**Background**

A supermarket chain loses sales to empty shelf places and wrong price labels. It wants a self-driving robot that travels along the aisles during opening hours and photographs the shelves. It will buy 200 a year for three years. One travelling technician looks after many stores. The maker builds service machines and has its own sheet-metal and milling shop. Its deburring tumbler takes pieces up to 300 mm long, and two fitters must finish four robots a week.

**Goals**

- Photograph 3 km of shelf in a four-hour shift, drawing 350 W on average.
- Cover price rails from 100 to 1,750 mm above the floor at 350 mm from the shelf, and leave no gap between pictures from 250 to 600 mm.
- Travel at 0.8 m/s, climb a 1 in 12 ramp, cross 3 mm floor joints and turn round within 1.05 m.
- Stop within 0.5 m for a person's leg in its way, in either direction of travel. No single fault may defeat the stop.
- Show its state to people in the aisle and at both ends.
- Let one person push a dead robot aside.
- Let one technician change battery, wheels and computers in the store with hand tools.

**Constraints**

- The existing charging bays take a robot up to 620 mm along travel by 600 mm across. Their two sprung pins stand 48 mm apart, 96 mm above the floor, and give 29 V at 20 A.
- Height up to 2.2 m, mass up to 95 kg.
- A steady push of a fifth of its weight at 1,470 mm, from any side, must not tip it. With the base held, 200 N there must do no damage.
- A threshold taken at speed puts 1,200 N on a drive wheel.
- Dry indoor floors; transport between -10 and 45 °C.
- Price aim EUR 30,000 each, with at most EUR 60,000 for all tooling.

The designer's answer:

**What the shelf asks of the cameras**

Three kilometres in four hours is 0.21 m/s without a pause. A 12 MP, 1.1 inch sensor standing upright is about 14 by 10 mm. Behind a 12 mm lens it sees 408 by 292 mm at 350 mm.

One camera on a lift would be cheap. However, the robot passes a 292 mm strip in 1.4 s, and the lift would have to take seven heights in that time. Fixed cameras win.

Their pitch follows from the near limit. At 250 mm each sees 292 mm, so a 220 mm pitch leaves 72 mm of overlap. Five cameras over the same height would stand 341 mm apart and leave gaps; six would overlap by only 19 mm. I use seven, from 380 to 1,745 mm up. The lowest has an 8 mm lens, which at 350 mm sees down to 380 - 350 × 7/8 = 74 mm. Bought focus motors follow the distance.

Each camera shares a finned bracket with two light boards. At 1,400 brackets a year an extrusion die pays: the profile gives the trough, the fins and both light angles, and only sawing, drilling, tapping and anodising remain.

**A two-metre tower on a bay-sized foot**

The tower's spine is 3 mm 5052 aluminium, folded to a hat 214 mm wide and 136 mm deep. Cameras sit inside it and cables run behind. It is bolted to the deck and, 346 mm higher, to an upper deck. At the lowest side windows the 200 N push gives 200 × 675 mm = 135 N m, and 135 N m × 92 mm / 3.35 × 10⁶ mm⁴ is about 4 MPa; the strips beside the windows bend locally, which adds 50 N × 70 mm / 450 mm³ = 8 MPa. 5052-H32 yields at 130 MPa or more, so the spine's strength is no problem; tipping is.

A fifth of 80 kg is 157 N. At 1,470 mm that needs the support line 294 mm from the centre of mass on every side, nearly 590 mm between wheel contacts. Swivelling casters inside a skirt can't give that in a 620 by 600 mm bay. So I get what the bay allows. The battery, 14 kg, hangs through the base plate to 42 mm above the floor. Four casters stand near the corners.

The tower must stand at the shelf side, so a fixed 70 mm outrigger wheel runs under it, 284.5 mm from the middle. A fifth caster there would need room to swivel. The outrigger lies in line with the drive axles, so it rolls without scrubbing in every turn.

**Grip while the casters carry the weight**

Two driven wheels steer by their difference in speed. Fixed rigidly between casters, they would lose the floor at a 3 mm joint, so each sits on a sprung arm with 10 mm of travel either way. The spring's 150 N acts 72 mm from the pivot and the wheel 125 mm from it. That gives 86 N at the tyre, and the weight of arm, gearmotor and wheel brings it to about 125 N.

The ramp needs 785 N / 12 = 65 N plus about 16 N of rolling drag, or 81 N × 75 mm / 2 = 3.0 N m a wheel. A 100 W, 3,000 rpm motor gives 0.32 N m, and through 20:1 at 90% about 5.7 N m; I rate the wheel at 4. At 130 rpm the 150 mm wheel runs at 1.02 m/s.

Thrust also tries to lift the tyre. With the pivot 45 mm above the floor, 40 N of thrust takes off 40 × 45/125 = 14 N; at axle height it would be 24 N. The ramp then needs a friction of 0.37.

The wheel runs on two 6003 bearings in the arm, so the gearbox bears no wheel load. At 1,200 N the outer bearing takes 1,200 × 33/18 = 2.2 kN, against a static rating of about 3.2 kN. Arms are milled from 6061: 400 a year, with bearing and bush bores that must be true to each other.

Each motor has a spring-applied brake of 0.25 N m, 5 N m at the wheel. To move a dead robot, a turn-to-lock knob behind a cap draws a Bowden cable to each brake. Each sheath seats on its own motor, so the suspension doesn't pull the wire. The knob also opens an interlock in both stop channels.

**Seeing legs through a slit**

One 275° scanner at a corner is blind to the path beyond the opposite end. I use two safety scanners, one near each end, with their blind sectors turned inward. Their plane lies 269 mm up, in a 33 mm slit between skirt and light band. Six 16 mm spacers, a cable bundle, the scanners' own brackets and the tower's foot cross it; the fans toward the two ends should stay clear of them. Two relay channels cut the drive power, the driver's torque inputs and the brakes' supply. That supply still runs through a single relay, which, once welded, would hold the brakes open and let the robot roll on. A second in series, so that each channel has its own, isn't in the model yet.

**Skins within the tooling budget**

Nine large covers, the tower halves 1.7 m tall, rule out injection moulds for EUR 60,000. ABS sheet formed on one-sided tools is far cheaper to tool and asks for draft and round corners. Sheet thins as it is drawn, so fixings are bonded on rather than formed.

The tower halves grow more than the spine: 860 mm × 30 K × 0.067 mm/m K = 1.7 mm from their middle screw. The other screws sit in slots with 2.5 mm each way. Bezels, light boxes and fan duct are sintered nylon, which needs no tool. Chassis and frame are laser-cut and folded; the battery tray is 294 mm long to suit the tumbler.

**Energy, air and leads**

Image computer 110 W, navigation 45 W, cameras and network 45 W and shelf lights 14 × 0.24 A × 24 V = 81 W make 281 W. That leaves 69 W for drives, brakes, signals, scanners and fans. A 25.6 V, 60 Ah pack holds 1,536 Wh: 4.4 h at 350 W.

Air enters by the slit, through two washable filters, and by a grille in the side cover; it leaves at the tower's head. Base, body and tower have their own harnesses. Motor leads are tied at both ends with a loop between, because the arms move.

**Four a week, and mending in the store**

Drives, camera modules, scanners and the tower are finished on the bench. Then come base, deck, tower, frame, covers and, last, the apron over the tower's foot.

The battery comes out at end A behind one skirt (two screws) and a bar. The aisle wheel is behind the side skirt. The shelf-side wheel is slower: apron, end skirt and outrigger come off first. The hood lifts off ball studs to show the navigation computer; the image computer stands one deck lower, behind the covers under the hood.

**Check against the brief**

- Shift: four hours not shown. A new pack gives 4.4 h, but falls short once it has lost 9% of its capacity; how soon that happens has to be worked out from the cells' data. The 350 W, and sharp pictures at 0.21 m/s, are to be tested.
- Shelf cover: met, 74 to 1,949 mm at 350 mm. Nearer than about 320 mm the 100 mm rail drops out of view.
- Speed met, 1.02 m/s. Ramp met in torque, 3.0 of 4 N m; the grip, and the passage over the ramp's ends on unsprung casters, are to be tested. With the wheels swung out against tipping, casters roll about 430 and 310 mm from the drive axle, and the ramp's foot lies 430 × 310 / 740 / 12 = 15 mm below it. The drive arms then need softer springs and more than 15 mm of droop. Turning met as drawn: even a square corner would need only 0.93 m. With the wheels out, end A's casters would pivot 452 mm behind the axle and 200 mm to each side, and sweep a radius of about 510 mm. That makes 1.02 m, so to be tested.
- Floor joints: to be tested. A 60 mm caster wheel needs a push of about half its load at a 3 mm step; whether the tyres can give that from a standstill has to be worked out. Five unsprung wheels can't all touch an uneven floor.
- Stopping: the brakes need 0.2 m from 0.8 m/s, plus reaction time. Down the ramp they need 0.64 / 2 / (1.6 - 9.81/12) = 0.41 m, which leaves 0.11 s to react; the robot must go down more slowly, at a speed to be set from the delays of scanners, relays and brakes. One direction wants a friction of about 0.65, so to be tested.
- Leg detection: provided for by two scanners, to be tested. Single faults: **missed**. Two channels cut the drives, but the brakes' supply hangs on one relay and needs the second, and one line from the controller chooses both scanners' fields. Each scanner needs a second field input from a separate speed monitor, with the short field only when both agree. A foot below 269 mm is measured only by depth sensors at the ends; there is no contact edge. Beside the shelf face only two rangers measure distance. Each end needs a safety-rated depth camera that looks down to ankle height, over the full width of the swung-out wheels (see tipping); the apron and those wheels' guards need contact edges. All must open both stop channels. A low scanner won't fit: it takes 118 mm, and the battery leaves about 70 behind its skirt. An edge won't do at the ends: the bay leaves 17 mm for the two, and the brakes need 200. Across, it leaves 20 mm, so the robot must turn slowly enough to stop within the edge's give.
- Tipping: **missed**. With the centre of mass estimated 184 mm inside the end B casters, it tips at 785 × 184/1,470 = 98 N, 12.5% of its weight, and rocks on its springs sooner. The casters, the outrigger and a new wheel on the aisle side must go on arms that swing out through notches in skirts and apron, and lock, once clear of the bay. They must put every support line 350 mm out, 166 mm further at end B: the 294 mm, and a fifth more for the estimate and the lean on the springs.
- 200 N on the held tower: the spine holds at about 12 MPa and its feet at 676 N × 20 mm / 285 mm³ = 47 MPa, of 130; deck and frame are to be tested.
- 1,200 N on a drive wheel: the bearings hold, and so does the arm: 1,200 N × 54 mm = 65 N m twists the two 8 by 18 mm strips beside its spring bolt to at most about 113 MPa of shear, against about 140 at yield. The pivot bushes, which take the twist, and the rubber stop over the arm are to be tested.
- Size met, 603 by 580 by 2,000 mm. Mass met, at an estimated 80 kg. Charging pins met in height and spacing; the contacts lie about 27 mm inside the skin, so the pins' reach is to be tested.
- State display: met, by two light panels and a band round three sides.
- Pushing a dead robot, service by one technician, the fitters' pace, and transport temperatures: to be tested. The tower's slots cover 30 K.
- Price and tooling: not costed; both sums are due before release. Formed covers, printed small parts, folded sheet and bought drives serve them.

None of these changes is in the model that follows yet, and all of them hold up its release. Still to be tested with them are the push from every side, the stop with each link failed in turn, the stop for a low leg at 0.8 m/s, the turn and the ramp with the wheels out, and the blow of apron and wheels to a foot.

design.py (build123d, millimetres) builds the pieces and their assembly, and ends with product, the parts list, where each made piece names the folder of its shop programs. Its other words: bodies: what moves as one, the first standing still; joins: how the copies of a body hold; joints: a tree, each at 0 in the pose drawn; stops: copies that meet at the end of a range; couples: gears, screws, belts and cables; followers: pushed along until they touch; rolls: how it runs on the floor; springs: their two ends; cables: drawn only; order: each copy with the way it comes from, and how far; show: about six seconds of the product at work; along: threaded on before the wire is fixed; yearly: how many are made in a year; spec: the ratings, loads, sizes and flows of such a product; drives: what moves each axis; harnesses: wires and cables with their ends, holds and runs, cut to length. Part 1 of 5:

FILE: design.py
"""Shelf-scanning store robot: a differential-drive base, a tapered body and a fixed camera tower.

x runs along travel from end A (low light panel) to end B (high light panel), y toward the shelf, z up.
"""
from functools import cache
from math import asin, cos, degrees, hypot, radians, sin, sqrt, tan

from build123d import *


# ---- Skin
HEIGHT = 2000
WALL = 3  # formed covers
GAP = 1.5  # seam between two covers
BOND = 0.1  # glue line
DIFFUSER_PLAY = 0.3
BOW_A, BOW_B, BOW_SIDE = 1000, 1300, 3000  # radii of the bowed walls, seen from above
WIDEST_X = 40
# z, x of end A, x of end B, half width, corner radius at A, corner radius at B
BODY_ROWS = (
    (270, -279, 305, 271, 70, 45),
    (400, -269, 295, 260, 67, 45),
    (530, -259, 285, 249, 63, 45),
    (660, -249, 275, 237, 59, 45),
    (780, -241, 260, 224, 55, 46),
    (880, -235, 235, 211, 51, 47),
    (950, -231, 203, 201, 48, 49),
    (1000, -228, 160, 193, 46, 51),
)
SKIRT_ROWS = (
    (20, -300, 262, 269, 72, 48),
    (55, -298, 288, 272, 72, 48),
    (100, -295, 301, 274, 72, 48),
    (145, -292, 303, 274, 72, 48),
    (190, -288, 303, 274, 72, 48),
    (230, -284, 303, 273, 72, 48),
    (265, -276, 298, 267, 72, 48),
)
SKIRT_Z0, SKIRT_Z1 = 35, 251
BAND_Z0, BAND_Z1 = 284, 296
SEAM_Z = 678
SEAM_A_X, SKIRT_SEAM_A_X = -150, -168
SEAM_B = ((252, BAND_Z1), (221, SEAM_Z))  # x, z of the seam between side cover and end B cover
SKIRT_SEAM_B_X, SKIRT_SEAM_R = 250, 60
ROOF = ((-260, 912), (-50, 966), (220, 990))  # x, z along the hood's crown
ROOF_BOW, ROOF_EDGE = 2400, 22
RECESS_ROWS = ((610, -255), (690, -244), (780, -224), (890, -193))  # z, x of the floor of the end A recess
RECESS_TOP, RECESS_W, RECESS_R, RECESS_SLOPE, RECESS_BLEND = 868, 262, 45, 45, 6
LIP = ((249, 687), 36, 56)  # groove under the hood at end B: x, z of its root; lean of its upper and lower face
LIP_ARCH = (215, 716)  # half width and top of the hood's arch over it
SIDE_ARCH = (-95, 200, 698)  # x from, x to, top
SIDE_SCOOP_R, SIDE_SCOOP_Y = 900, -220
GRILLE = dict(x=-5, count=12, pitch=7, w=3, h=11, z=686)
NOTCH_X, NOTCH_Y, NOTCH_Z = -195, 136, 73  # caster notches in the end A skirt
SKIRT_SLOT = dict(w=8, h=26, r=3.5, z=167, at=198)  # in the shelf-side corner of that skirt
PANEL_A = dict(w=256, h=132, r=20, z=531)
PANEL_B = dict(w=204, h=126, r=16, z=857)
STOP_Z, STOP_HOLE = 390, 22.3  # IEC 60947-5-1 panel hole
JACK_Z, JACK_Y, JACK_HOLE = 339, -14, (15, 17)
PORT = dict(w=128, h=52, r=6, z=96)
WINDOWS = {-1: (66, 34, -20), 1: (62, 26, 17.5)}  # infrared filters: width, height, place on the slanted face

TOWER_X = -20
TOWER_Y0, TOWER_Y1, TOWER_CORNER_Y = 128, 300, 147
TOWER_HALF, TOWER_TAPER = 128, 8  # half length at the aisle corners; the end faces spread toward the shelf
TOWER_R0, TOWER_R1, TOWER_TOP_R, TOWER_ROOF = 26, 12, 7, 1.5
FACE_HALF = 132  # opening of the shelf face
FACE_Z1 = 1975
GROWTH = 2.5  # room for the tower shells to grow or shrink from their middle screws: 30 K takes 1.7
APRON = dict(y=(262, 265), tabs=105, low=85)  # closes the tower's foot, and comes off for the shelf-side wheel
POD = dict(y=221, z=1934, w=134, h=120, r=13)
POD_FRONT = {1: ((167, 2010), (167, 1929), (143, 1860)), -1: ((168, 2010), (168, 1964), (149, 1945), (149, 1860))}  # reach from the tower's middle, z
VENT = dict(count=14, pitch=7.2, z=1929, x=33, l=48, w=3)
OVAL = dict(w=62, h=80, r=22, z=1835)
PLUG = dict(y=213, z=1342, d=26, hole=20)
PLUG_GRIP = 1.5  # a blanking plug's ramped legs take a wall so much thicker or thinner
POD_RIM, POD_EDGE, POD_BLEND = 5, 5, 10
FACE_DRAFT = 2  # the shelf face is a shallow roof, so that each half leaves its tool
PLATE_Y = 252  # the plates end short of the tower shells; a tongue of the deck is the tower's floor
TOWER_FOOT_Z = 915  # the aisle face ends inside the hood
SEAM_STRIP = dict(half=14, t=7, ridge=3.8, z=(920, 1785), roof_y=(140, 290))  # bonded behind shell A, it laps under shell B
SEAM_PAD = dict(x=(37, 72), y=146, screw=46, hole=8.5)  # holds a shell's aisle wall to a standoff of the spine
SLIDE = dict(d=5, play=0.5, thread=6, washer=(5.3, 15, 0.8), float=0.2)  # shoulder screws on which the tower shells slide in upright slots
SEAM_STANDOFF = dict(spigot=1.5, wall=2, flange=4.5, play=0.1, draft=0.5)  # round such a slot

# ---- Drive: a sprung arm on each side carries gearmotor, bearings and wheel
AXLE_X, TRACK = 75, 460
WHEEL_D, WHEEL_W, TYRE_T = 150, 40, 8  # behind the skirt
ARM_Y, ARM_T, ARM_L = 162, 28, 125  # gearbox face, thickness, pivot to axle
PIVOT_Z = 45  # low, so that thrust takes little load off the tyre
ARM_DROP = WHEEL_D / 2 - PIVOT_Z
ARM_HEAD, ARM_WEB, ARM_EYE, ARM_BOSS = 64, 18, 32, 56
SWING = 4.6  # degrees each way, 10 mm at the wheel
BEARING = (17, 35, 10)  # 6003-2RS C3
BEARING_Z, SPACER_L = 30, 8  # along the axle from the gearbox face
BOSS_Z = BEARING_Z + 2 * BEARING[2] + SPACER_L
HUB_Z, HUB_L, RIM_T = BOSS_Z + SPACER_L, 19, 5
RIM_Z = TRACK / 2 - WHEEL_W / 2 - ARM_Y
SOCKET_Z, SOCKET_D, AXLE_END = 4, 24, 103
CAP_T, CAP_PCD = 3, 45
GEAR = dict(frame=60, pilot=40, pcd=70, shaft=14, shaft_l=22, length=52, ratio=20)  # 60 mm frame planetary gearbox
MOTOR_D, MOTOR_L, BRAKE_L, ENCODER_L = 57, 54, 26, 18
MOTOR_FLAT = 3.5  # D shaft of 8 mm
LEVER = dict(z=-76.5, t=3, w=5, pin=2.5, reach=60, turn=6)  # hand release on each brake
RELEASE = dict(x=-18, y=230, z=190, d=14, knob=26, skirt=44, home=20, stroke=8, w=30, t=3, screw_y=243)  # its knob pulls 1.7 of free play, then 6.3 at each lever
GUIDE_TAIL, STEM_Z = 30, 6  # where the sheaths and the wires start
RELEASE_CAP = dict(hole=64, d=70)  # prised out of the apron to reach the knob
INTERLOCK = dict(above=19, d=10, body=(18, 14, 24), travel=3)  # the knob's skirt holds it closed; it opens within the first millimetre
RELEASE_WAY = (135, 176, 16)  # x, y, diameter of each Bowden cable's hole in the base plate
ADJUSTER = dict(d=6, start=-7, seat=13, end=23)  # seats a Bowden sheath on its own motor
MOTOR_FLANGE = 5
MOTOR_BRACKET = dict(t=3, neck=(14, 26), reach=10, rail=(60, 78))  # carries that adjuster, and a rail to which the motor's leads are tied
LEAD_BRIDGE = dict(t=2, legs=(80, 98), foot=24, rail=(186, 204))  # over the motor driver: the leads' hold on the chassis
LEAD_OFFSET, MOTOR_BAY = 4.2, (86, 56, 224)  # from the leads' line to a rail; x, length and width of their opening in the base plate
KEY = (5, 14)  # DIN 6885 A
SLEEVE_BORE, SLEEVE_L, SLEEVE_PLAY = 20, 20, 0.05  # closes the key slot of the axle's socket
BEARING_FIT, BUSH_FIT, HUB_PLAY = 0.01, 0.04, 0.01  # m5, r7, g6
BORE_PLAY, END_FLOAT = 0.01, 0.2  # the outer rings slide in H7 between shoulder and cap
PIN_D, BUSH_D, BUSH_L = 12, 14, 12
CLEVIS = dict(w=32, gap=30.3, l=50, below=14, above=24, holes=26, dowels=21)
DOWEL, DOWEL_DEPTH, DOWEL_PLAY = (5, 14), 11, 0.02  # ISO 2338
DOWEL_FLOAT = 1  # one dowel locates a clevis or the outrigger; the other clocks it, with this room each way along a slot of the base plate
ROD_X, ROD_D, ROD_L, ROD_HOLE = 72, 8, 120, 12  # the bolt through the spring, from the pivot
GUIDE = dict(d=14, l=40, flange=3, thread=16)  # with the bolt it cages the spring on the arm
BUFFER_D, BUFFER_H, BUFFER_GAP = 18, 6, 6.5  # ends the droop
BUMP = dict(x=110, d=25, h=8, stud=6)  # rubber stop over the arm's head, from the pivot
SPRING = dict(wire=3, outer=22, coils=8, free=71)  # 150 N as fitted: each wheel bears 125 N, enough for the rated thrust, and the casters and outrigger keep 70% of the weight
CASTER = dict(x=-218, y=196, d=75, w=25, trail=25, height=100, plate=60, holes=46, screw=6, head=49, t=2.5, relief=16)
SMALL_CASTER = dict(x=200, y=207, d=60, w=18, trail=18, height=85, plate=47, holes=35, screw=5, head=39, t=2, block=50)  # at end B; it swivels clear of the skirt and of the drive wheel at full droop
OUTRIGGER = dict(d=70, w=20, tread=6, bearing=(10, 30, 9), ring=17, spacer=18)  # an unsprung wheel under the tower; in line with the drive axles, it rolls in any turn
OUTRIGGER_BRACKET = dict(y=254, t=8, radius=10, legs=(-91.5, 85.5), w=25, knee=88, flat=16, boss=16, tip=198, screw=212, dowel=232)  # it straddles the shelf-side drive wheel

# ---- Chassis and frame
BASE_Z, BASE_T = 125, 6
BASE_TOP = BASE_Z + BASE_T
CLEVIS_H = BASE_Z - PIVOT_Z
ARM_FOOT = BASE_Z - (WHEEL_D - ARM_HEAD) / 2  # from the base plate down to the arm's underside
SPRING_L = ARM_FOOT - ARM_WEB - GUIDE["flange"]
ROD_SEAT = ARM_FOOT + BUFFER_GAP + BUFFER_H
POST_AT, POST_D = [(x, s * y) for x, y in ((CASTER["x"], CASTER["y"]), (-40, 215), (SMALL_CASTER["x"], SMALL_CASTER["y"])) for s in (-1, 1)], 20
LID_Z, LID_T = 245, 2
DECK_T, FRAME_T, UPPER_Z, UPPER_Y = 5, 3, 647, 212
DECK_TOP, UPPER_TOP = BAND_Z1 + DECK_T, UPPER_Z + FRAME_T
STUD_L, STUD_BALL = 70, 6.6  # each ball leaves its grommet at about 25 N
BAND_W, HOOD_BLOCK_Z = 22, UPPER_TOP + STUD_L + 2
FRAME = dict(y0=-200, y1=262, flange_y=150, flange=31, bolt=20)
FOOT = dict(l=190, leg=36, bolt=20)
BATTERY, BATTERY_X, BATTERY_Y, BATTERY_Z = (256, 190, 170), -94, -30, 42  # it slides out at end A
HANDLE = dict(w=110, reach=34, t=8, h=16, z=145)  # on the battery
BAR = dict(y=(-150, 115), w=27, h=30, t=3, screw_z=16)  # an angle that closes the battery bay and backs skirt A
BAR_BLOCK, BAR_BLOCK_SCREWS = (46, 16, 25), (25, 38)
CUSHION, CUSHION_GAP = (150, 18, 10), 7.2  # foam, squeezed 28% between bar and battery
TRAY_T, TRAY_FLANGE, TRAY_PLAY, STRAP_W = 2, 24, 1, 40
TRAY_X, STRAP_X = (-270, 24), (-115, -10)  # short enough to tumble; the pack is clear of the straps before its middle passes the tray's end
BLOCK = dict(l=56, w=30, h=16, hole=48, lean=4.5)  # bonded inside the covers in a jig that holds them by their holes
LONG_BLOCK = dict(BLOCK, l=106, hole=98, lean=7)  # on cover A, whose screws then stand clear of its roof, over a frame side
COVER_FLOAT, COVER_LIFT = 2, 7.5  # a cover hangs on the upper deck; its low blocks float over the deck, on pins
RIB = dict(t=12, z=(46, 243), toe=8, web=28, jaw=14, play=0.3, notch=24)  # bonded up the inside of the skirts
RIB_AT = dict(A=(-105, 105), side=(-130, -20, 163), B=(-125, 125))
RIB_GLUE = dict(A=0.2, side=0.2, B=0.25)
LUG = dict(back=6, t=12, z=256.5, top=263, hole=5, tab=30)  # a rib's head, screwed to a tab of the lid below the laser's plane
RISER = (-40, -185, 36)  # x, y, diameter of the cable way through lid and deck
UPPER_WAYS = dict(data=(135, 0), fans=(178, 0), service=(-178, -70), camera=(TOWER_X, 100), tower=(-95, 100), supply=(-86, -178))
INLETS = dict(x=68, y=76, d=78)  # air from the laser gap rises through the deck
AIR_FILTER = dict(side=86, t=9, holes=71.5, window=33)  # under each inlet
WAY_D, STRIP_WAY_D, STUD_HOLE = 26, 16, 12
DOCK_X, DOCK_WALL, CONTACT = 262, 6, (36, 24, 6)  # the charger's sprung pins press on the contacts
CONTACT_SLEEVE = (4.3, 7, 8)  # stands proud of the nylon wall, so that the screw clamps only brass
CONTACT_RING, CONTACT_WASHER = 2.5, (4.3, 12, 1)  # the cord of an O-ring, which draws the contact onto the wall

# ---- Tower frame and camera modules
SPINE = dict(y=162, half=107, lip_y=298, lip=130, top=1862, ear=70, ear_top=1968)
WEB_Y = SPINE["y"] + FRAME_T
MODULE_Z, MODULE_PITCH, MODULES, MODULE_L = 425, 220, 7, 150
TROUGH = dict(half=46, t=3.5, wall=2.5, depth=100, wing=50, fin=2, fin_l=24, fins=4, fin_pitch=11.5)
LIGHT_TURN = {-1: 3, 1: 12}  # degrees from the camera's axis
CAMERA, LENS_D, LENS_L, FOCUS = (44, 44, 62), 36, 58, 0.6  # a 12 mm lens focuses from 150 mm to infinity
FOCUS_NEAR, FOCUS_FAR = 0.25, -0.2  # sharp at 225 and 650 mm; as drawn, at 350 mm
WIDE = dict(drop=45, front=58, mouth=44, baffle=(52, 66), window=68, pane=76)  # the lowest camera sits low on its bracket; all before its lens clears 43 degrees
PANEL_T, PANE_T, LIGHT_X = 2, 2, 70  # shelf face
FILTER_T, TOWER_BLOCK_T = 1, 12
FACE_SCREW_X, FACE_SCREW_Z, FIXED_SCREW = 121, (380, 760, 1140, 1500, 1840), 2  # the middle one is tight, the others slide
LANES = dict(head_a=-85, power=-62, cameras=62, head_b=85)  # cable lanes behind the spine, from its middle
TIE_Z, LOW_TIE_Z = [855 + MODULE_PITCH / 2 * k for k in range(9)], (570, 460)
KEY_TIE, INTERLOCK_TIE = (-135, 150, 45), (15, 128, -20)
BASE_TIES, DECK_TIES = [(212, -140, 25), (150, -148, 0), (75, -148, 0), (-108, -176, 0)], [(-185, -88, 0), (21, -176, 90), (160, 122, 30)]  # x, y, heading of the cable
TOF, TOF_GAP = (60, 24, 18), 6  # depth sensor, and its distance behind a body cover
TOF_MASK = dict(size=(50, 18), t=5, window=(19.5, 12.5), web=4, r=4)  # black foam, one on a body sensor and one on its filter, pressed 1 mm together; the web parts emitter from receiver
FUNNEL = 13
FUNNEL_LAND = 1.2  # a straight throat behind each funnel, so that its wall ends blunt
BRACKET_T, BRACKET_W = 2, 60
EYE_D, EYE_L = 18, 24  # small wide-angle camera
FAN, FAN_T, FAN_HOLES, GUARD_T = 60, 15, 50, 1.6
HEAD_FAN_T, DUCT = 25, dict(w=134, root=72, mouth=99, wall=1.5, back=2, play=0.5)  # the head's fans blow through a duct onto all the vent slots
KEY_SWITCH, STOP_STROKE = dict(z=190, d=19, flats=16, play=0.3), 3  # the main switch sits in the apron
CABLE_WINDOW, LEAD_WINDOW, SIDE_WINDOW = (56, 64, 10), (26, 36, 8), (70, 140, 20)  # in the spine

# ---- Boards and bought electronics: length, width, height
PCB_T = 1.6
LIGHT_BOARD, LIGHT_HOLES = (40, 150), [(-6, 52), (6, -52)]
SIGNAL_BOARD, SIGNAL_HOLES = (184, 108), [(x, y) for x in (-86, 86) for y in (-48, 48)]
POWER_BOARD, POWER_HOLES = (180, 150), [(x, y) for x in (-85, 0, 85) for y in (-70, 70)] + [(-85, 0), (85, 0)]
LIGHT_BOX_DEPTH, STANDOFF_L, PAD_T = 30, 10, 0.5
LIGHT_SOCKET_Y, JUMPER_L, LENS_LEAD_L, SIGNAL_SOCKET = 68, 72, 65, (-2.5, -44)
SIGNAL, CAN, FAN_PAIR = ("AUX", "WHITE", "GREEN"), ("CANH", "CANL", "GND"), ("+12V", "GND", "+12V", "GND")
POWER_SOCKETS = {  # J1 onward: kind, pin 1 on the power board, turn, nets; sockets of one kind and size have the same voltages on the same pins
    "battery": ("XT60-M", (-42, -65), 0, ("GND", "BAT")),
    "dock": ("Mega-Fit", (-68, -59), 0, ("DOCK", "CHARGE", "GND", "GND")),
    "drive": ("XT60-F", (24.7, -65), 0, ("GND", "DRIVE")),
    "drive control": ("XH", (-21, -63), 0, (*CAN, "STOP1", "STOP2", "BRAKES", "GND")),
    "vision": ("XT30", (78, -19), 90, ("GND", "VISION")),
    "navigation": ("VH", (-79, -39), 90, ("GND", "COMPUTE")),
    "network": ("VH", (-79, -23), -90, ("GND", "COMPUTE")),
    "navigation bus": ("PH", (-79, -14), 90, CAN),
    "stop": ("Micro-Fit", (-79, 24), 90, ("CLEAR1", "BUTTON1", "CLEAR2", "BUTTON2")),
    "signal A": ("XH", (-79, 40), 90, SIGNAL),
    "signal B": ("XH", (78, 40), 90, SIGNAL),
    "strip A": ("XH", (-79, 8), 90, SIGNAL),
    "side strip": ("XH", (48, -66), 0, SIGNAL),
    "strip B": ("XH", (44, 63), 0, SIGNAL),
    "lights A": ("VH", (-75, 62), 0, ("LIGHTS", "DIM_A", "GND")),
    "lights B": ("VH", (67, 62), 0, ("LIGHTS", "DIM_B", "GND")),
    "tower fans": ("XH", (-58, 63), 0, FAN_PAIR),
    "body fans": ("XH", (78, 20), 90, FAN_PAIR),
    "high ranger": ("PH", (-40, 63), 0, ("+5V", "HIGH_TX", "HIGH_RX", "GND")),
    "low ranger": ("PH", (-22, 63), 0, ("+5V", "LOW_TX", "LOW_RX", "GND")),
    "inertial": ("GH", (17, 63), 0, ("+5V", "SDA", "SCL", "GND")),
    "battery bus": ("PH", (8, -65), 0, CAN),
    "release": ("Micro-Fit", (68, -63), 0, ("BUTTON1", "ARMED1", "BUTTON2", "ARMED2")),
    "scanner B": ("PH", (76, 0), 90, ("AUX", "OSSD1", "OSSD2", "SLOW", "GND")),
    "scanner A": ("PH", (-68, -11), 90, ("AUX", "OSSD3", "OSSD4", "SLOW", "GND")),
}
DOCK_PEGS = dict(d=3, x=(-5.2, 10.9), y=-6)  # of the Molex Mega-Fit header, from its pin 1
DRIVER, VISION, NAVIGATOR, SWITCH = (130, 76, 30), (220, 90, 200), (170, 100, 50), (170, 70, 34)
SPEAKER, IMU, RANGER = (50, 28, 26), (30, 30, 12), (16, 30, 40)
EAR, EAR_T = 7, 3  # screw lugs of these boxes
SCANNER_AT, SCAN_Z = ((-206, 0, 145), (232, 20, -55)), 269  # x, y, heading: one looks out of each end, with its blind 85 degrees turned inward
SCANNER = dict(w=100, back=68, h=32, plane=50, top=80, neck=68, head=86, cap=8, sockets=58)  # compact scanner with safety outputs
SCANNER_THREAD_X, SCANNER_THREAD_Z, SCANNER_THREAD_L = (-6, -50), 18, 8  # two M5 in each side
M12_SOCKET = dict(thread=12, insert=8.2, depth=9)  # IEC 61076-2-101
SCANNER_BRACKET = dict(t=3, play=0.3, cheek=24, w=88, flange=39, screws=(89, 103), pitch=(32, 20))  # at end A, flange and screws keep clear of a standoff and of the frame's bend
SCANNER_ROOM = dict(lid=8, head=1.5, plugs=18)  # round its housing in the lid; round its head, and for its plugs, in the deck

# ---- Sockets of the bought units: plug, middle of the mouth on the unit, way out
MOUTH = {"RJ45": (11.9, 7, 13), "USB-C": (9, 3.4, 6.5), "XT60": (15.7, 8, 8), "XT30": (10.4, 5.4, 6), "Mega-Fit 3x1": (18.6, 7.5, 11), "Micro-Fit 2x1": (7.1, 4.1, 6),
         "Micro-Fit 2x4": (13.1, 7.1, 6), "JST VH 2": (8.1, 8.7, 7), "JST XH 2": (7.5, 5.9, 5), "JST XH 3": (10, 5.9, 5), "JST XH 7": (20, 5.9, 5),
         "Mega-Fit 2x1": (12.9, 7.5, 11), "JST GH 4": (6.4, 4.4, 3)}
MOTOR_PLUGS = {"stator": ("Mega-Fit 3x1", MOTOR_L / 2, 50), "brake": ("Micro-Fit 2x1", MOTOR_L + BRAKE_L / 2, 32), "encoder": ("Micro-Fit 2x4", MOTOR_L + BRAKE_L + ENCODER_L / 2, 13)}
DRIVER_ROW = 21  # the motors' sockets, from the driver's middle
SOCKETS = {
    "Battery": {name: (by, (x, s * BATTERY[1] / 2, 148), (0, s, 0))
                for name, by, x, s in (("power", "XT60", -108, -1), ("charge", "Mega-Fit 2x1", -80, -1), ("bus", "JST XH 3", -60, -1), ("enable", "JST XH 2", -108, 1))},
    "Motor driver": {"power": ("XT60", (-45, -16, DRIVER[2])), "control": ("JST XH 7", (-16, -16, DRIVER[2])),
                     **{f"{part} {n}": (by, (s * x, DRIVER_ROW, DRIVER[2])) for part, (by, _, x) in MOTOR_PLUGS.items() for n, s in ((1, -1), (2, 1))}},
    **{f"Motor {part}": {"lead": (by, (0, MOTOR_D / 2 + 4, -z), (0, 1, 0))} for part, (by, z, _) in MOTOR_PLUGS.items()},
    "Vision computer": {"power": ("XT30", (-70, 10, VISION[2])), "net": ("RJ45", (-20, 20, VISION[2]))},
    "Navigation computer": {"power": ("JST VH 2", (-45, -8, NAVIGATOR[2])), "bus": ("JST XH 3", (-20, -8, NAVIGATOR[2])), "net": ("RJ45", (20, -8, NAVIGATOR[2])),
                            "audio": ("JST XH 2", (45, -8, NAVIGATOR[2])), **{f"usb {k}": ("USB-C", (20 * k - 90, 30, NAVIGATOR[2])) for k in range(1, 9)}},
    "Network switch": {"power": ("JST VH 2", (-40, -15, SWITCH[2])), **{f"camera {k}": ("RJ45", (20 * k - 80, 15, SWITCH[2])) for k in range(1, MODULES + 1)},
                       **{name: ("RJ45", (x, -15, SWITCH[2])) for name, x in dict(service=-64, scanner_a=0, navigation=20, scanner_b=40, vision=60).items()}},
    "Camera": {name: (by, (0, s * CAMERA[1] / 2, 45), (0, s, 0)) for name, by, s in (("net", "RJ45", 1), ("lens", "JST GH 4", -1))},
    "Laser scanner": {name: (by, (-SCANNER["sockets"], y, SCANNER["h"])) for name, by, y in (("net", "M12 4", 36), ("outputs", "M12 5", 16))},
    "Service socket": {"net": ("RJ45", (0, 0, -28), (0, 0, -1))},
    "Depth sensor": {"usb": ("JST GH 4", (TOF[0] / 2, 0, TOF[2] / 2), (1, 0, 0))},
    "Eye camera": {"usb": ("JST GH 4", (0, 0, -EYE_L), (0, 0, -1))},
    "Shelf ranger": {"serial": ("JST GH 4", (0, 0, 0), (0, 0, -1))},
    "Inertial sensor": {"serial": ("JST GH 4", (0, 0, IMU[2]))},
}


# ================================================================ the skin
def slope(angle):
    return tan(radians(angle))


def side_plane(y):
    """Sketch x, z as seen from the aisle."""
    return Plane((0, y, 0), x_dir=(1, 0, 0), z_dir=(0, -1, 0))


def end_plane(x):
    """Sketch y, z as seen from end B."""
    return Plane.YZ.offset(x)


def block(x0=-400, x1=400, y0=-400, y1=400, z0=0, z1=2100):
    return Solid.make_box(x1 - x0, y1 - y0, z1 - z0, Plane((x0, y0, z0)))


def plan(z, xa, xb, half, ra, rb):
    """A level section: four bowed walls with round corners."""
    with BuildSketch(Plane.XY.offset(z)) as s:
        with Locations((xa + BOW_A, 0)):
            Circle(BOW_A)
        with Locations(Location((xb - BOW_B, 0), 180)):
            Circle(BOW_B, mode=Mode.INTERSECT)
        for side in (1, -1):
            with Locations((WIDEST_X, side * (half - BOW_SIDE))):
                Circle(BOW_SIDE, mode=Mode.INTERSECT)
        fillet(s.vertices().sort_by(Axis.X)[:2], ra)
        fillet(s.vertices().sort_by(Axis.X)[-2:], rb)
    return s.sketch


def row_at(rows, z, inset=0):
    """The row at height z on smooth curves through the rows, moved in by inset square to the walls."""
    k = max(i for i in range(len(rows) - 1) if rows[i][0] <= z)
    h = rows[k + 1][0] - rows[k][0]
    t, row = (z - rows[k][0]) / h, [z]
    for i, way in enumerate((1, -1, -1, -1, -1), 1):
        p, q = ((b[i] - a[i]) / (b[0] - a[0]) for a, b in ((rows[max(k - 1, 0)], rows[k + 1]), (rows[k], rows[min(k + 2, len(rows) - 1)])))
        a, b = rows[k][i], rows[k + 1][i]
        lean = 6 * t * (1 - t) * (b - a) / h + (1 - t) * (1 - 3 * t) * p + t * (3 * t - 2) * q
        row.append(a + t * t * (3 - 2 * t) * (b - a) + h * t * (1 - t) * ((1 - t) * p - t * q) + way * inset * hypot(1, lean))
    return tuple(row)


@cache
def walls(rows, inset=0):
    z0, z1 = rows[0][0], rows[-1][0]
    count = 3 * len(rows)
    sections = [plan(*row_at(rows, z0 + (z1 - z0) * k / count, inset)) for k in range(count + 1)]
    with BuildPart() as p:
        loft(sections)
    return p.part


@cache
def body_skin(inset=0):
    """The white body as one solid, or what lies deeper than inset."""
    with BuildLine(Plane.XZ) as crown:
        ThreePointArc(*[(x, z - inset) for x, z in ROOF])
    with BuildPart() as sky:
        with BuildSketch(Plane(crown.line @ 0, x_dir=(0, 1, 0), z_dir=crown.line % 0)):
            with Locations((0, 50)):
                Rectangle(560, 200)
            with Locations((0, -ROOF_BOW)):
                Circle(ROOF_BOW, mode=Mode.SUBTRACT)
        sweep(path=crown.line)
    with BuildPart() as p:
        add(walls(BODY_ROWS, inset))
        add(sky.part, mode=Mode.SUBTRACT)
        fillet(p.faces().sort_by(Axis.Z)[-1].edges(), ROOF_EDGE - inset)
    return p.part


def recess_ceiling():
    """The slanted top of the end A recess; its normal looks out and down."""
    return Plane((row_at(BODY_ROWS, RECESS_TOP)[1], 0, RECESS_TOP), x_dir=(0, -1, 0), z_dir=(-sin(radians(RECESS_SLOPE)), 0, -cos(radians(RECESS_SLOPE))))


def recess(inset=0):
    x0, z0 = recess_ceiling().origin.X, RECESS_ROWS[0][0] + 5
    with BuildPart() as p:
        for depth in (-25, 45):
            top = RECESS_TOP + inset / cos(radians(RECESS_SLOPE)) - depth * slope(RECESS_SLOPE)
            half = RECESS_W / 2 + inset / cos(radians(35)) - depth * slope(35)
            with BuildSketch(end_plane(x0 + depth)) as s:
                Polygon((-half, z0), (half, z0), (half, top), (-half, top), align=None)
                fillet(s.vertices().group_by(Axis.Y)[-1], RECESS_R + inset - depth / 2)
        loft()
        add(walls(tuple((z, x, 100, 240, 40, 40) for z, x in RECESS_ROWS), inset), mode=Mode.SUBTRACT)
    return p.part


def vee(root, upper, lower, inset, reach=45):
    """Points of a groove that opens toward +x, its faces leaning from upright by upper and lower."""
    (x, z), a, b = root, radians(upper), radians(lower)
    x, z = x - inset * (sin(a) + sin(b)) / sin(a + b), z - inset * (cos(a) - cos(b)) / sin(a + b)
    return (x, z), (x + reach, z - reach / tan(b)), (x + reach, z + reach / tan(a))


def lip_face():
    """The upper face of the groove at end B; its normal looks out and down."""
    (x, z), lean, _ = LIP
    return Plane((x, 0, z), x_dir=(0, 1, 0), z_dir=(cos(radians(lean)), 0, -sin(radians(lean))))


def lip_groove(inset=0):
    with BuildPart() as p:
        with BuildSketch(side_plane(0)) as s:
            Polygon(*vee(*LIP, inset), align=None)
            fillet(s.vertices().sort_by(Axis.X)[0], 2 + inset)
        extrude(amount=300, both=True)
    return p.part


def side_scoop(inset=0):
    centre = Vector(sum(SIDE_ARCH[:2]) / 2, SIDE_SCOOP_Y - SIDE_SCOOP_R, 0)
    with BuildPart() as p:
        with BuildSketch(Plane(centre, x_dir=(-sin(radians(15)), -cos(radians(15)), 0), z_dir=(-cos(radians(15)), sin(radians(15)), 0))) as s:
            Polygon(*vee((-SIDE_SCOOP_R, SEAM_Z + 4), 37, 50, inset), align=None)
            fillet(s.vertices().sort_by(Axis.X)[0], 4 + inset)
        revolve(axis=Axis(centre, (0, 0, 1)), revolution_arc=30)
    return p.part


def tower_half(y):
    return TOWER_HALF + (y - TOWER_CORNER_Y) * slope(TOWER_TAPER)


def tower_plan(inset=0, z=0, reach=TOWER_Y1):
    """The tower's section: a bowed aisle face, ridged at the seam, and two spreading end faces."""
    with BuildSketch(Plane((TOWER_X, 0, z))) as s:
        with BuildLine():
            for end in (1, -1):
                ThreePointArc((0, TOWER_Y0), (end * TOWER_HALF / 2, TOWER_Y0 + 6.5), (end * TOWER_HALF, TOWER_CORNER_Y))
            Polyline((TOWER_HALF, TOWER_CORNER_Y), (tower_half(reach), reach), (0, reach + tower_half(reach) * slope(FACE_DRAFT)), (-tower_half(reach), reach), (-TOWER_HALF, TOWER_CORNER_Y))
        make_face()
        fillet(s.vertices().group_by(Axis.Y)[1], TOWER_R0)
        fillet(s.vertices().group_by(Axis.Y)[-2], TOWER_R1)
        if inset:
            offset(amount=-inset, kind=Kind.INTERSECTION)
    return s.sketch


def pod_outline(end, reach, inset):
    with BuildSketch(Plane((TOWER_X + end * reach, POD["y"], POD["z"]), x_dir=(0, end, 0), z_dir=(end, 0, 0))) as s:
        RectangleRounded(POD["w"] - 2 * inset, POD["h"] - 2 * inset, POD["r"] - inset)
    return s.sketch


def before_pod(end, inset=0):
    """All that lies in front of a pod's kinked face."""
    front = POD_FRONT[end]
    with BuildPart() as p:
        with BuildSketch(side_plane(0)) as s:
            with BuildLine():
                Polyline([(TOWER_X + end * u, z) for u, z in (*front, (220, front[-1][1]), (220, front[0][1]))], close=True)
            make_face()
            fillet([v for v in s.vertices() if front[-1][1] < v.Y < front[0][1]], 8)
            if inset:
                offset(amount=inset)
        extrude(amount=350, dir=(0, 1, 0))
    return p.part


@cache
def tower_skin(end, inset=0):
    with BuildPart() as pod:
        extrude(pod_outline(end, 110, inset - 2), 65, taper=1.5)
        add(before_pod(end, inset), mode=Mode.SUBTRACT)
        front = [f for f in pod.faces() if end * f.normal_at().X > 0.5]
        fillet([e for f in front for e in f.edges() if sum(e in g.edges() for g in front) == 1], POD_EDGE - inset)
    with BuildPart() as p:
        extrude(tower_plan(inset, z=20), amount=HEIGHT, dir=(0, 0, 1))
        split(bisect_by=Plane((TOWER_X, 0, HEIGHT - inset), z_dir=(end * slope(TOWER_ROOF), 0, 1)), keep=Keep.BOTTOM)
        split(bisect_by=Plane((TOWER_X, 0, 0), z_dir=(end, 0, 0)))
        fillet([e for e in p.faces().sort_by(Axis.Z)[-1].edges() if abs(e.center().X - TOWER_X) > 1], TOWER_TOP_R - inset)
        add(pod.part)
        fillet(p.edges(Select.NEW), POD_BLEND + inset)
    return p.part


@cache
def formed(name, inset=0):
    """The solid whose surface a cover follows: its outside, or at inset = WALL its inside."""
    with BuildPart() as p:
        if name.startswith("tower"):
            add(tower_skin(1 if name == "tower B" else -1, inset))
        else:
            add(walls(SKIRT_ROWS, inset) if name == "skirt" else body_skin(inset))
        if hollow := {"A": recess, "B": lip_groove, "side": side_scoop}.get(name):
            add(hollow(inset), mode=Mode.SUBTRACT)
        if name == "A":
            fillet(p.edges(Select.NEW).sort_by(Axis.Z)[1:], RECESS_BLEND - inset)
    return p.part


def shell(name, **limits):
    with BuildPart() as p:
        add(formed(name))
        add(block(**limits), mode=Mode.INTERSECT)
        add(formed(name, WALL), mode=Mode.SUBTRACT)
    return p.part


# ---- Trim lines: each is a sketch of what the router takes away
def opening(plane, w, h, r, z, at=0, grow=0):
    with BuildSketch(plane) as s:
        with Locations((at, z)):
            RectangleRounded(w + 2 * grow, h + 2 * grow, r + grow)
    return s.sketch


def round_opening(plane, at, d):
    with BuildSketch(plane) as s:
        with Locations(at):
            Circle(d / 2)
    return s.sketch


def arch(plane, a, b, top, shift, far, blend=120):
    """What lies between the hood's seam, arched from a to b, and the level far."""
    z = SEAM_Z + shift
    with BuildSketch(plane) as s:
        with BuildLine():
            ThreePointArc((a, z), ((a + b) / 2, top + shift), (b, z))
            Polyline((b, z), (350, z), (350, far), (-350, far), (-350, z), (a, z))
        make_face()
        fillet([v for v in s.vertices() if abs(v.X) < 300], blend)
    return s.sketch


def side_arch(above):
    return arch(side_plane(-190), *SIDE_ARCH, *((-GAP, 800) if above else (GAP, 600)))


def lip_arch(above):
    return arch(end_plane(215), -LIP_ARCH[0], *LIP_ARCH, *((-GAP, 800) if above else (GAP, 600)), blend=40)


def seam_b(way):
    """Beyond (+1) or short of (-1) the leaning seam at end B, on the aisle side."""
    (x0, z0), (x1, z1) = SEAM_B
    edge = [(x0 + (x1 - x0) * (z - z0) / (z1 - z0) - way * GAP / 2, z) for z in (250, 760)]
    with BuildSketch(side_plane(-200)) as s:
        with BuildLine():
            Polyline(*edge, (way * 400, 760), (way * 400, 250), close=True)
        make_face()
    return s.sketch


def skirt_seam_b(way):
    """The same on the skirt, where the seam sweeps round toward the lower edge."""
    x, r, z = SKIRT_SEAM_B_X - way * GAP / 2, SKIRT_SEAM_R - way * GAP / 2, SKIRT_Z0 + 50
    with BuildSketch(side_plane(-200)) as s:
        with BuildLine():
            RadiusArc((x, z), (x - r, z - r), r)
            Polyline((x - r, z - r), (x - r, 0), (way * 400, 0), (way * 400, 280), (x, 280), (x, z))
        make_face()
    return s.sketch


def caster_notches():
    with BuildSketch(end_plane(SKIRT_SEAM_A_X - 15)) as s:
        for side in (1, -1):
            with BuildLine():
                Polyline([(side * y, z) for y, z in ((NOTCH_Y - 14, 20), (NOTCH_Y + 38, NOTCH_Z), (246, NOTCH_Z), (246, 20))], close=True)
            make_face()
        fillet(s.vertices().group_by(Axis.Y)[-1].sort_by(Axis.X)[1:3], 25)
    return s.sketch


def side_notch(side):
    """Where a caster notch runs out along the side."""
    with BuildSketch(side_plane(side * 215)) as s:
        with BuildLine():
            Polyline((NOTCH_X + 9, 20), (NOTCH_X - 22, NOTCH_Z), (-275, NOTCH_Z), (-275, 20), close=True)
        make_face()
        fillet(s.vertices().group_by(Axis.Y)[-1].sort_by(Axis.X)[-1], 25)
    return s.sketch


def grille():
    with BuildSketch(side_plane(-205)) as s:
        with Locations((GRILLE["x"] + GRILLE["pitch"] * (GRILLE["count"] - 1) / 2 - 20, GRILLE["z"])):
            with GridLocations(GRILLE["pitch"], 0, GRILLE["count"], 1):
                SlotOverall(GRILLE["h"], GRILLE["w"], rotation=90)
    return s.sketch


def vents(end):
    with BuildSketch(side_plane(150)) as s:
        with Locations((TOWER_X + end * VENT["x"], VENT["z"])):
            with GridLocations(0, VENT["pitch"], 1, VENT["count"]):
                SlotOverall(VENT["l"], VENT["w"])
    return s.sketch


def tower_relief():
    """Below the hood only the strip outside the body is left of a tower shell."""
    with BuildSketch(end_plane(TOWER_X)) as s:
        with BuildLine():
            Polyline((100, 0), (PLATE_Y + 4, 0), (PLATE_Y + 4, BAND_Z0), (190, TOWER_FOOT_Z), (100, TOWER_FOOT_Z), close=True)
        make_face()
        fillet([v for v in s.vertices() if v.X > 150 and v.Y > 900], 10)
    return s.sketch


def window_place(end):
    """The middle of a body sensor's window, looking out."""
    return (recess_ceiling() if end < 0 else lip_face()).location * Pos(0, WINDOWS[end][2])


def window_opening(end):
    z = window_place(end).position.Z
    return opening(end_plane(end * 180), WINDOWS[end][0] - 10, 17, 4, z)


def panel_opening(end, grow=0):
    return opening(end_plane(end * 180), **(PANEL_A if end < 0 else PANEL_B), grow=grow)


def cover_a_openings():
    plane = end_plane(-180)
    return [panel_opening(-1), window_opening(-1), round_opening(plane, (0, STOP_Z), STOP_HOLE), opening(plane, *JACK_HOLE, 3.5, JACK_Z, JACK_Y)]


def skirt_slot():
    return opening(end_plane(SKIRT_SEAM_A_X - 15), **SKIRT_SLOT)


def port_opening(grow=0):
    return opening(end_plane(266), **PORT, grow=grow)


def oval_opening(grow=0):
    return opening(side_plane(150), **OVAL, at=TOWER_X, grow=grow)


def plug_opening(end):
    return round_opening(end_plane(TOWER_X + end * 100), (PLUG["y"], PLUG["z"]), PLUG["hole"])


def face_opening():
    return opening(side_plane(280), 2 * FACE_HALF, FACE_Z1, 8, FACE_Z1 / 2, TOWER_X)


def tower_room():
    """The covers stand a seam's width off the tower."""
    return tower_plan(-GAP, reach=380)


def make_cover_a():
    with BuildPart() as p:
        add(shell("A", x1=SEAM_A_X - GAP / 2, z0=BAND_Z1 + 0.5))
        extrude(tower_room(), HEIGHT, dir=(0, 0, 1), mode=Mode.SUBTRACT)
        for cut in cover_a_openings():
            extrude(cut, 150, dir=(-1, 0, 0), mode=Mode.SUBTRACT)
    return p.part


def make_side_cover():
    with BuildPart() as p:
        add(shell("side", x0=SEAM_A_X + GAP / 2, y1=-205, z0=BAND_Z1 + 0.5, z1=750))
        for cut in (seam_b(1), side_arch(True), grille()):
            extrude(cut, 150, dir=(0, -1, 0), mode=Mode.SUBTRACT)
    return p.part


def make_cover_b():
    with BuildPart() as p:
        add(shell("B", x0=100, z0=BAND_Z1 + 0.5, z1=750))
        extrude(lip_arch(True), 150, both=True, mode=Mode.SUBTRACT)
        extrude(window_opening(1), 150, dir=(1, 0, 0), mode=Mode.SUBTRACT)
        extrude(seam_b(-1), 150, dir=(0, -1, 0), mode=Mode.SUBTRACT)
        extrude(tower_room(), HEIGHT, dir=(0, 0, 1), mode=Mode.SUBTRACT)
    return p.part


def make_hood():
    with BuildPart() as p:
        add(shell("hood", x0=SEAM_A_X + GAP / 2, z0=SEAM_Z + GAP))
        extrude(tower_room(), HEIGHT, dir=(0, 0, 1), mode=Mode.SUBTRACT)
        extrude(side_arch(False), 150, dir=(0, -1, 0), mode=Mode.SUBTRACT)
        for cut in (lip_arch(False), panel_opening(1)):
            extrude(cut, 150, dir=(1, 0, 0), mode=Mode.SUBTRACT)
    return p.part


def make_skirt_a():
    with BuildPart() as p:
        add(shell("skirt", x1=SKIRT_SEAM_A_X - GAP / 2, z0=SKIRT_Z0, z1=SKIRT_Z1))
        for cut in (caster_notches(), skirt_slot()):
            extrude(cut, 150, dir=(-1, 0, 0), mode=Mode.SUBTRACT)
        for side in (1, -1):
            extrude(side_notch(side), 80, dir=(0, side, 0), mode=Mode.SUBTRACT)
    return p.part


def make_side_skirt():
    with BuildPart() as p:
        add(shell("skirt", x0=SKIRT_SEAM_A_X + GAP / 2, y1=-205, z0=SKIRT_Z0, z1=SKIRT_Z1))
        extrude(skirt_seam_b(1), 150, dir=(0, -1, 0), mode=Mode.SUBTRACT)
    return p.part


def make_skirt_b():
    with BuildPart() as p:
        add(shell("skirt", x0=TOWER_X + tower_half(275) + GAP, z0=SKIRT_Z0, z1=SKIRT_Z1))
        extrude(skirt_seam_b(-1), 150, dir=(0, -1, 0), mode=Mode.SUBTRACT)
        extrude(port_opening(), 150, dir=(1, 0, 0), mode=Mode.SUBTRACT)
    return p.part


def tower_shell(end):
    half = dict(x0=TOWER_X + 0.5) if end > 0 else dict(x1=TOWER_X - 0.5)
    with BuildPart() as p:
        add(shell("tower B" if end > 0 else "tower A", z0=BAND_Z0, **half))
        for cut in (tower_relief(), pod_outline(end, 135, POD_RIM), plug_opening(end)):
            extrude(cut, 200, dir=(end, 0, 0), mode=Mode.SUBTRACT)
        for cut in (vents(end), oval_opening()):
            extrude(cut, 50, dir=(0, -1, 0), mode=Mode.SUBTRACT)
        extrude(face_opening(), 50, dir=(0, 1, 0), mode=Mode.SUBTRACT)
    return p.part


def make_tower_shell_a():
    return tower_shell(-1)


def make_tower_shell_b():
    return tower_shell(1)


def diffuser(end):
    with BuildPart() as p:
        extrude(panel_opening(end, -DIFFUSER_PLAY), 150, dir=(end, 0, 0))
        add(body_skin(), mode=Mode.INTERSECT)
        add(body_skin(WALL), mode=Mode.SUBTRACT)
    return p.part


def make_diffuser_a():
    return diffuser(-1)


def make_diffuser_b():
    return diffuser(1)


# ================================================================ where things stand
UP, DOWN, TO_SHELF, TO_AISLE, TO_A, TO_B = (0, 0, 1), (0, 0, -1), (0, 1, 0), (0, -1, 0), (-1, 0, 0), (1, 0, 0)
SIDES = ENDS = (-1, 1)
FLIP = Rot(180, 0, 0)
HOME = [Location()]


def aim(point, way):
    return Plane(point, z_dir=way).location


def lift(z):
    return Pos(0, 0, z)


def square(pitch, z=0):
    return [Pos(a * pitch / 2, b * pitch / 2, z) for a in (-1, 1) for b in (-1, 1)]


def each(places, within):
    return [a * b for a in places for b in within]


def behind_sheet(screws, grip):
    return each(screws, [lift(-grip) * FLIP])

def on_wall(rows, z, wall, along, inset):
    """A place on a bowed wall, moved in by inset; its x looks out."""
    _, xa, xb, half, _, _ = row_at(rows, z, inset)
    if wall == "side":
        turn = asin((along - WIDEST_X) / BOW_SIDE)
        return Pos(along, BOW_SIDE * (1 - cos(turn)) - half, z) * Rot(0, 0, degrees(turn) - 90)
    end, x, bow = (-1, xa, BOW_A) if wall == "A" else (1, xb, BOW_B)
    turn = asin(along / bow)
    return Pos(x - end * bow * (1 - cos(turn)), along, z) * Rot(0, 0, 90 - end * (90 - degrees(turn)))


def blocks(rows, z0, glue=2 * BOND, **spots):
    return [on_wall(rows, z0 + BLOCK["h"] / 2, wall, s, WALL + glue) for wall, along in spots.items() for s in along]


def block_top(size):
    return Pos(-size["hole"], 0, size["h"] / 2)


def skirt_line(wall, z):
    """Where the skirt's inside lies at height z, along the x of a rib on that wall."""
    foot, here = (on_wall(SKIRT_ROWS, h, wall, RIB_AT[wall][0], WALL + RIB_GLUE[wall]) for h in (BASE_Z, z))
    return (foot.inverse() * here).position.X


def lug_face(wall):
    """The seat of a rib's screw; its z looks out."""
    return end_plane(skirt_line(wall, LID_Z) - LUG["back"]).location * Pos(0, LUG["z"])


def lugs(size):
    return [Pos(a * (size[0] / 2 + EAR), b * (size[1] / 2 - 12), EAR_T) for a in (-1, 1) for b in ((-1, 1) if size[1] > 50 else (0,))]


def on_pod(end, z, y=POD["y"]):
    """A place on a bezel's face; its z looks out, its y up."""
    (u0, z0), (u1, z1) = next((a, b) for a, b in zip(POD_FRONT[end], POD_FRONT[end][1:]) if b[1] <= z)
    return Plane((TOWER_X + end * (u0 + (u1 - u0) * (z - z0) / (z1 - z0)), y, z), x_dir=(0, end, 0), z_dir=(end * (z0 - z1), 0, u1 - u0)).location


def on_end(end, z, y=0):
    """A place on the body's end wall; its z looks out, its y up."""
    low, mid, high = (row_at(BODY_ROWS, z + dz)[1 if end < 0 else 2] for dz in (-10, 0, 10))
    return Plane((mid, y, z), x_dir=(0, end, 0), z_dir=(end * 20, 0, end * (low - high))).location


def wing(side):
    """The middle of a light's seat on the camera bracket (z toward the shelf, y down)."""
    return Pos(side * (TROUGH["half"] - TROUGH["wall"]), 0, TROUGH["depth"]) * Rot(0, -side * LIGHT_TURN[side], 0) * Pos(side * TROUGH["wing"] / 2, 0)


def pivot_eye(side):
    return Pos(-ARM_L, side * ARM_DROP)


def rod_eye(side):
    """The spring's seat on a swing arm."""
    return aim((ROD_X - ARM_L, side * (ARM_HEAD / 2 - ARM_WEB), ARM_T / 2), (0, -side, 0))


# The drives: z runs outward along the axle from the gearbox face. The aisle side comes first.
DRIVES = [Pos(AXLE_X, s * ARM_Y, WHEEL_D / 2) * Rot(-90 * s, 0, 0) for s in SIDES]
MOTORS = [at * Rot(0, 0, 90 + 90 * s) * lift(-GEAR["length"]) for s, at in zip(SIDES, DRIVES)]
LEVERS = each(DRIVES, [lift(LEVER["z"] - GEAR["length"])])
PIVOTS = [at * pivot_eye(s) * lift(ARM_T / 2) for s, at in zip(SIDES, DRIVES)]
CLEVISES = [Pos(at.position) for at in PIVOTS]
RODS, BUMP_STOPS = (each(CLEVISES, [Pos(x, 0, CLEVIS_H)]) for x in (ROD_X, BUMP["x"]))
SPRING_TOPS = each(RODS, [lift(-GUIDE["flange"])])
BEARINGS = each(DRIVES, [lift(BEARING_Z), lift(BOSS_Z - BEARING[2])])
GEAR_PITCH, CAP_PITCH = GEAR["pcd"] / sqrt(2), CAP_PCD / sqrt(2)
GEAR_HOLES, CAP_HOLES = square(GEAR_PITCH, ARM_T), square(CAP_PITCH, BOSS_Z)
MOTOR_HOLES = each(square(GEAR_PITCH, -MOTOR_FLANGE), [FLIP])
MOTOR_FACES = each(DRIVES, [lift(-GEAR["length"])])
ADJUSTER_HOLE = Pos(LEVER["reach"], 0, -MOTOR_FLANGE)
ADJUSTERS = each(MOTOR_FACES, [ADJUSTER_HOLE])
GEAR_KEY, HUB_KEY = Pos(GEAR["shaft"] / 2 - 3, 0, 13), Pos(BEARING[0] / 2 - 3, 0, HUB_Z + 9)
CLEVIS_HOLES = [Pos(0, s * CLEVIS["holes"] / 2, CLEVIS_H) for s in SIDES]
CLEVIS_DOWELS = [Pos(e * CLEVIS["dowels"] / 2, 0, CLEVIS_H) for e in ENDS]
DRIVE_DOWELS = each(CLEVISES, each(CLEVIS_DOWELS, [lift(BASE_T)]))
CLEVIS_SCREWS = each(CLEVISES, each(CLEVIS_HOLES, [lift(BASE_T)]))
CASTERS, SMALL_CASTERS = ([Pos(c["x"], s * c["y"]) for s in SIDES] for c in (CASTER, SMALL_CASTER))
CASTER_PAIRS = ((CASTERS, CASTER), (SMALL_CASTERS, SMALL_CASTER))
CASTER_WHEELS, SMALL_CASTER_WHEELS = (each(pair, [Pos(-c["trail"], 0, c["d"] / 2) * Rot(90, 0, 0)]) for pair, c in CASTER_PAIRS)
CASTER_SCREWS, SMALL_CASTER_SCREWS = (each(pair, each(square(c["holes"], c["height"] - c["t"]), [FLIP])) for pair, c in CASTER_PAIRS)
LEG_H = BASE_Z - SMALL_CASTER["height"]
LEG_TOP_HOLES, LEG_FOOT_HOLES = [Pos(0, s * SMALL_CASTER["holes"] / 2) for s in SIDES], each(square(SMALL_CASTER["holes"], -LEG_H), [FLIP])
LEG_SCREWS = each(SMALL_CASTERS, each(LEG_TOP_HOLES, [lift(BASE_TOP)]))
OUTRIGGER_SEAT = aim((AXLE_X, OUTRIGGER_BRACKET["y"] + OUTRIGGER_BRACKET["t"], OUTRIGGER["d"] / 2), TO_SHELF)
OUTRIGGER_AT = OUTRIGGER_SEAT * lift(OUTRIGGER["spacer"] + OUTRIGGER["bearing"][2] / 2)
OUTRIGGER_SCREWS, OUTRIGGER_DOWELS = ([Pos(AXLE_X + x, OUTRIGGER_BRACKET[y], BASE_TOP) for x in OUTRIGGER_BRACKET["legs"]] for y in ("screw", "dowel"))
BASE_DOWELS = DRIVE_DOWELS + OUTRIGGER_DOWELS
LOCATING_DOWELS, CLOCKING_DOWELS = BASE_DOWELS[::2], BASE_DOWELS[1::2]

# The base
POSTS = [Pos(x, y, BASE_TOP) for x, y in POST_AT]
BATTERY_AT = Pos(BATTERY_X, BATTERY_Y, BATTERY_Z)
TRAY_AT, TRAY_HALF = BATTERY_AT * Rot(0, 0, 90), BATTERY[1] / 2 + TRAY_PLAY + TRAY_T / 2
TRAY_SCREW_Y = [BATTERY_Y + s * (TRAY_HALF + 15) for s in SIDES]
STRAP_SCREWS = [Pos(x, y, BASE_TOP + 2 * TRAY_T) for y in TRAY_SCREW_Y for x in STRAP_X]
BAR_AT = Pos(BATTERY_X - BATTERY[0] / 2 - CUSHION_GAP, 0, BASE_TOP + TRAY_T)
BAR_BLOCKS = [BAR_AT * Pos(0, y) for y in TRAY_SCREW_Y]
BAR_THREAD, BAR_BLOCK_HOLES = aim((0, 0, BAR["screw_z"]), TO_A), [Pos(x, 0, BAR_BLOCK[2]) for x in BAR_BLOCK_SCREWS]
BAR_SCREWS = each(BAR_BLOCKS, [BAR_THREAD * lift(BAR["t"])])
RELEASE_AT = Plane((RELEASE["x"], RELEASE["y"], RELEASE["z"]), x_dir=TO_B, z_dir=TO_SHELF).location
RELEASE_SCREWS = [Pos(RELEASE["x"] + e * RELEASE["w"] / 4, RELEASE["screw_y"], BASE_TOP + RELEASE["t"]) for e in ENDS]
RELEASE_WAYS = [Pos(RELEASE_WAY[0], s * RELEASE_WAY[1], BASE_Z) for s in SIDES]
INTERLOCK_AT = lift(INTERLOCK["above"]) * RELEASE_AT
RELEASE_CAP_AT = RELEASE_AT * lift(TOWER_Y1 - RELEASE["y"])
APRON_TABS = [Plane((TOWER_X + e * APRON["tabs"], TOWER_Y1, LUG["z"]), x_dir=TO_A, z_dir=TO_SHELF).location for e in ENDS]
APRON_FOOT = aim((RELEASE["x"], TOWER_Y1, APRON["low"]), TO_SHELF)
DRIVER_AT = Pos(AXLE_X + 96, 0, BASE_TOP) * Rot(0, 0, 90)
BRIDGE_X = DRIVER_AT.position.X - DRIVER_ROW - LEAD_OFFSET
BRIDGE_SCREWS = [Pos(BRIDGE_X - LEAD_BRIDGE["foot"] + 8, s * sum(LEAD_BRIDGE["legs"]) / 2, BASE_TOP + LEAD_BRIDGE["t"]) for s in SIDES]
DOCK_SCREWS = [Pos(DOCK_X - 8, s * 48, BASE_TOP) for s in SIDES]
CONTACTS = [Plane((DOCK_X + DOCK_WALL, s * 24, PORT["z"]), x_dir=(0, 1, 0), z_dir=TO_B).location for s in SIDES]
BLOCK_FOOT = FLIP * block_top(BLOCK)
RIBS = {wall: [lift(-BASE_Z) * on_wall(SKIRT_ROWS, BASE_Z, wall, s, WALL + RIB_GLUE[wall]) for s in along] for wall, along in RIB_AT.items()}
SKIRT_SCREWS = [at * lug_face(wall) for wall in RIBS for at in RIBS[wall]]

# The body
LOW_BLOCKS = blocks(BODY_ROWS, DECK_TOP + COVER_FLOAT, A=(-110, 110), side=(-95, 150), B=(-150, 150))
COVER_PINS = each(LOW_BLOCKS, [BLOCK_FOOT * lift(COVER_FLOAT + DECK_T) * FLIP])
LONG_BLOCKS = blocks(BODY_ROWS, UPPER_TOP, 6 * BOND, A=(-110, 110))
HIGH_BLOCKS = blocks(BODY_ROWS, UPPER_TOP, 3 * BOND, side=(-45, 180), B=(-100, 100))
LONG_BLOCK_SCREWS, HIGH_BLOCK_SCREWS = each(LONG_BLOCKS, [block_top(LONG_BLOCK)]), each(HIGH_BLOCKS, [block_top(BLOCK)])
HOOD_BLOCKS = blocks(BODY_ROWS, HOOD_BLOCK_Z, 3 * BOND, side=(-125, 135)) + blocks(BODY_ROWS, HOOD_BLOCK_Z, 4.5 * BOND, B=(-150, 150))
HOOD_STUDS = each(HOOD_BLOCKS, [BLOCK_FOOT])
GROMMETS = [Pos(at.position.X, at.position.Y, UPPER_Z) for at in HOOD_STUDS]
BAND_SCREWS = [lift(DECK_T) * on_wall(BODY_ROWS, BAND_Z1, wall, s, 13) for wall, along in dict(A=(-170, 0, 170), side=(-130, 50, 220), B=(-200, 70, 200)).items() for s in along]
STRIP_LEADS = [on_wall(BODY_ROWS, (BAND_Z0 + BAND_Z1) / 2, wall, s, BAND_W + 2) for wall, s in (("A", -60), ("side", 20), ("B", -100))]
STRIP_WAYS = each(STRIP_LEADS, [Pos(-16, 0)])
FRAME_MID = (DECK_TOP + UPPER_Z) / 2
FRAME_SIDES = [Pos(TOWER_X + e * SPINE["half"], 0, FRAME_MID) * Rot(0, 90 - 90 * e, 0) for e in ENDS]
FRAME_HALF = (UPPER_Z - DECK_TOP) / 2
SIDE_WEB_HOLES = [aim((FRAME_T, y, z), TO_B) for y in (195, 245) for z in (-148, 0, 148)]
SIDE_FLANGE_HOLES = [aim((FRAME["bolt"], y, s * (FRAME_HALF - FRAME_T)), (0, 0, -s)) for s in SIDES for y in (-170, -20, 130)]
FEET = [Pos(TOWER_X, SPINE["y"], DECK_TOP), Pos(TOWER_X, SPINE["y"], UPPER_Z) * Rot(0, 180, 0)]
FOOT_WEB_HOLES = [aim((e * 75, -FRAME_T, FOOT["bolt"]), TO_AISLE) for e in ENDS]
FOOT_SOLE_HOLES = [Pos(x, -FOOT["bolt"], FRAME_T) for x in (-50, 0, 50)]
SPINE_BOLTS = each(FRAME_SIDES, SIDE_WEB_HOLES) + each(FEET, FOOT_WEB_HOLES)
FLANGE_BOLTS = each(FRAME_SIDES, SIDE_FLANGE_HOLES) + each(FEET, FOOT_SOLE_HOLES)
DECK_BOLTS = [at for at in FLANGE_BOLTS if at.position.Z < FRAME_MID]
UPPER_BOLTS = [at for at in FLANGE_BOLTS if at.position.Z > FRAME_MID]
CLINCH_NUTS = behind_sheet(SPINE_BOLTS + UPPER_BOLTS, 2 * FRAME_T) + behind_sheet(DECK_BOLTS, FRAME_T + DECK_T)
FRAME_NUTS = behind_sheet(LONG_BLOCK_SCREWS, BLOCK["h"] + 2 * FRAME_T)
POWER_AT = Pos(TOWER_X, -50, DECK_TOP + STANDOFF_L)
POWER_POSTS = [POWER_AT * Pos(x, y) for x, y in POWER_HOLES]
VISION_AT, IMU_AT = Pos(172, -55, DECK_TOP) * Rot(0, 0, 90), Pos(TOWER_X, 85, DECK_TOP)
NAVIGATOR_AT, SWITCH_AT, SPEAKER_AT = (Pos(x, y, UPPER_TOP) for x, y in ((TOWER_X, -105), (TOWER_X, 0), (20, -195)))
SCANNERS = [Pos(x, y, SCAN_Z - SCANNER["plane"]) * Rot(0, 0, heading) for x, y, heading in SCANNER_AT]
SCANNER_DROP = BAND_Z1 - SCANNERS[0].position.Z
SCANNER_THREADS = [aim((x, s * SCANNER["w"] / 2, SCANNER_THREAD_Z), (0, s, 0)) for s in SIDES for x in SCANNER_THREAD_X]
SCANNER_CHEEK_HOLES = each(SCANNER_THREADS, [lift(SCANNER_BRACKET["play"] / 2 + SCANNER_BRACKET["t"])])
SCANNER_FLANGE_HOLES = [Pos(-x, s * pitch / 2, SCANNER_DROP - SCANNER_BRACKET["t"]) * FLIP for s in SIDES for x, pitch in zip(SCANNER_BRACKET["screws"], SCANNER_BRACKET["pitch"])]
SCANNER_SCREWS = each(SCANNERS, SCANNER_FLANGE_HOLES)
AIR_FILTERS = [Pos(TOWER_X + e * INLETS["x"], INLETS["y"], BAND_Z1) * FLIP for e in ENDS]
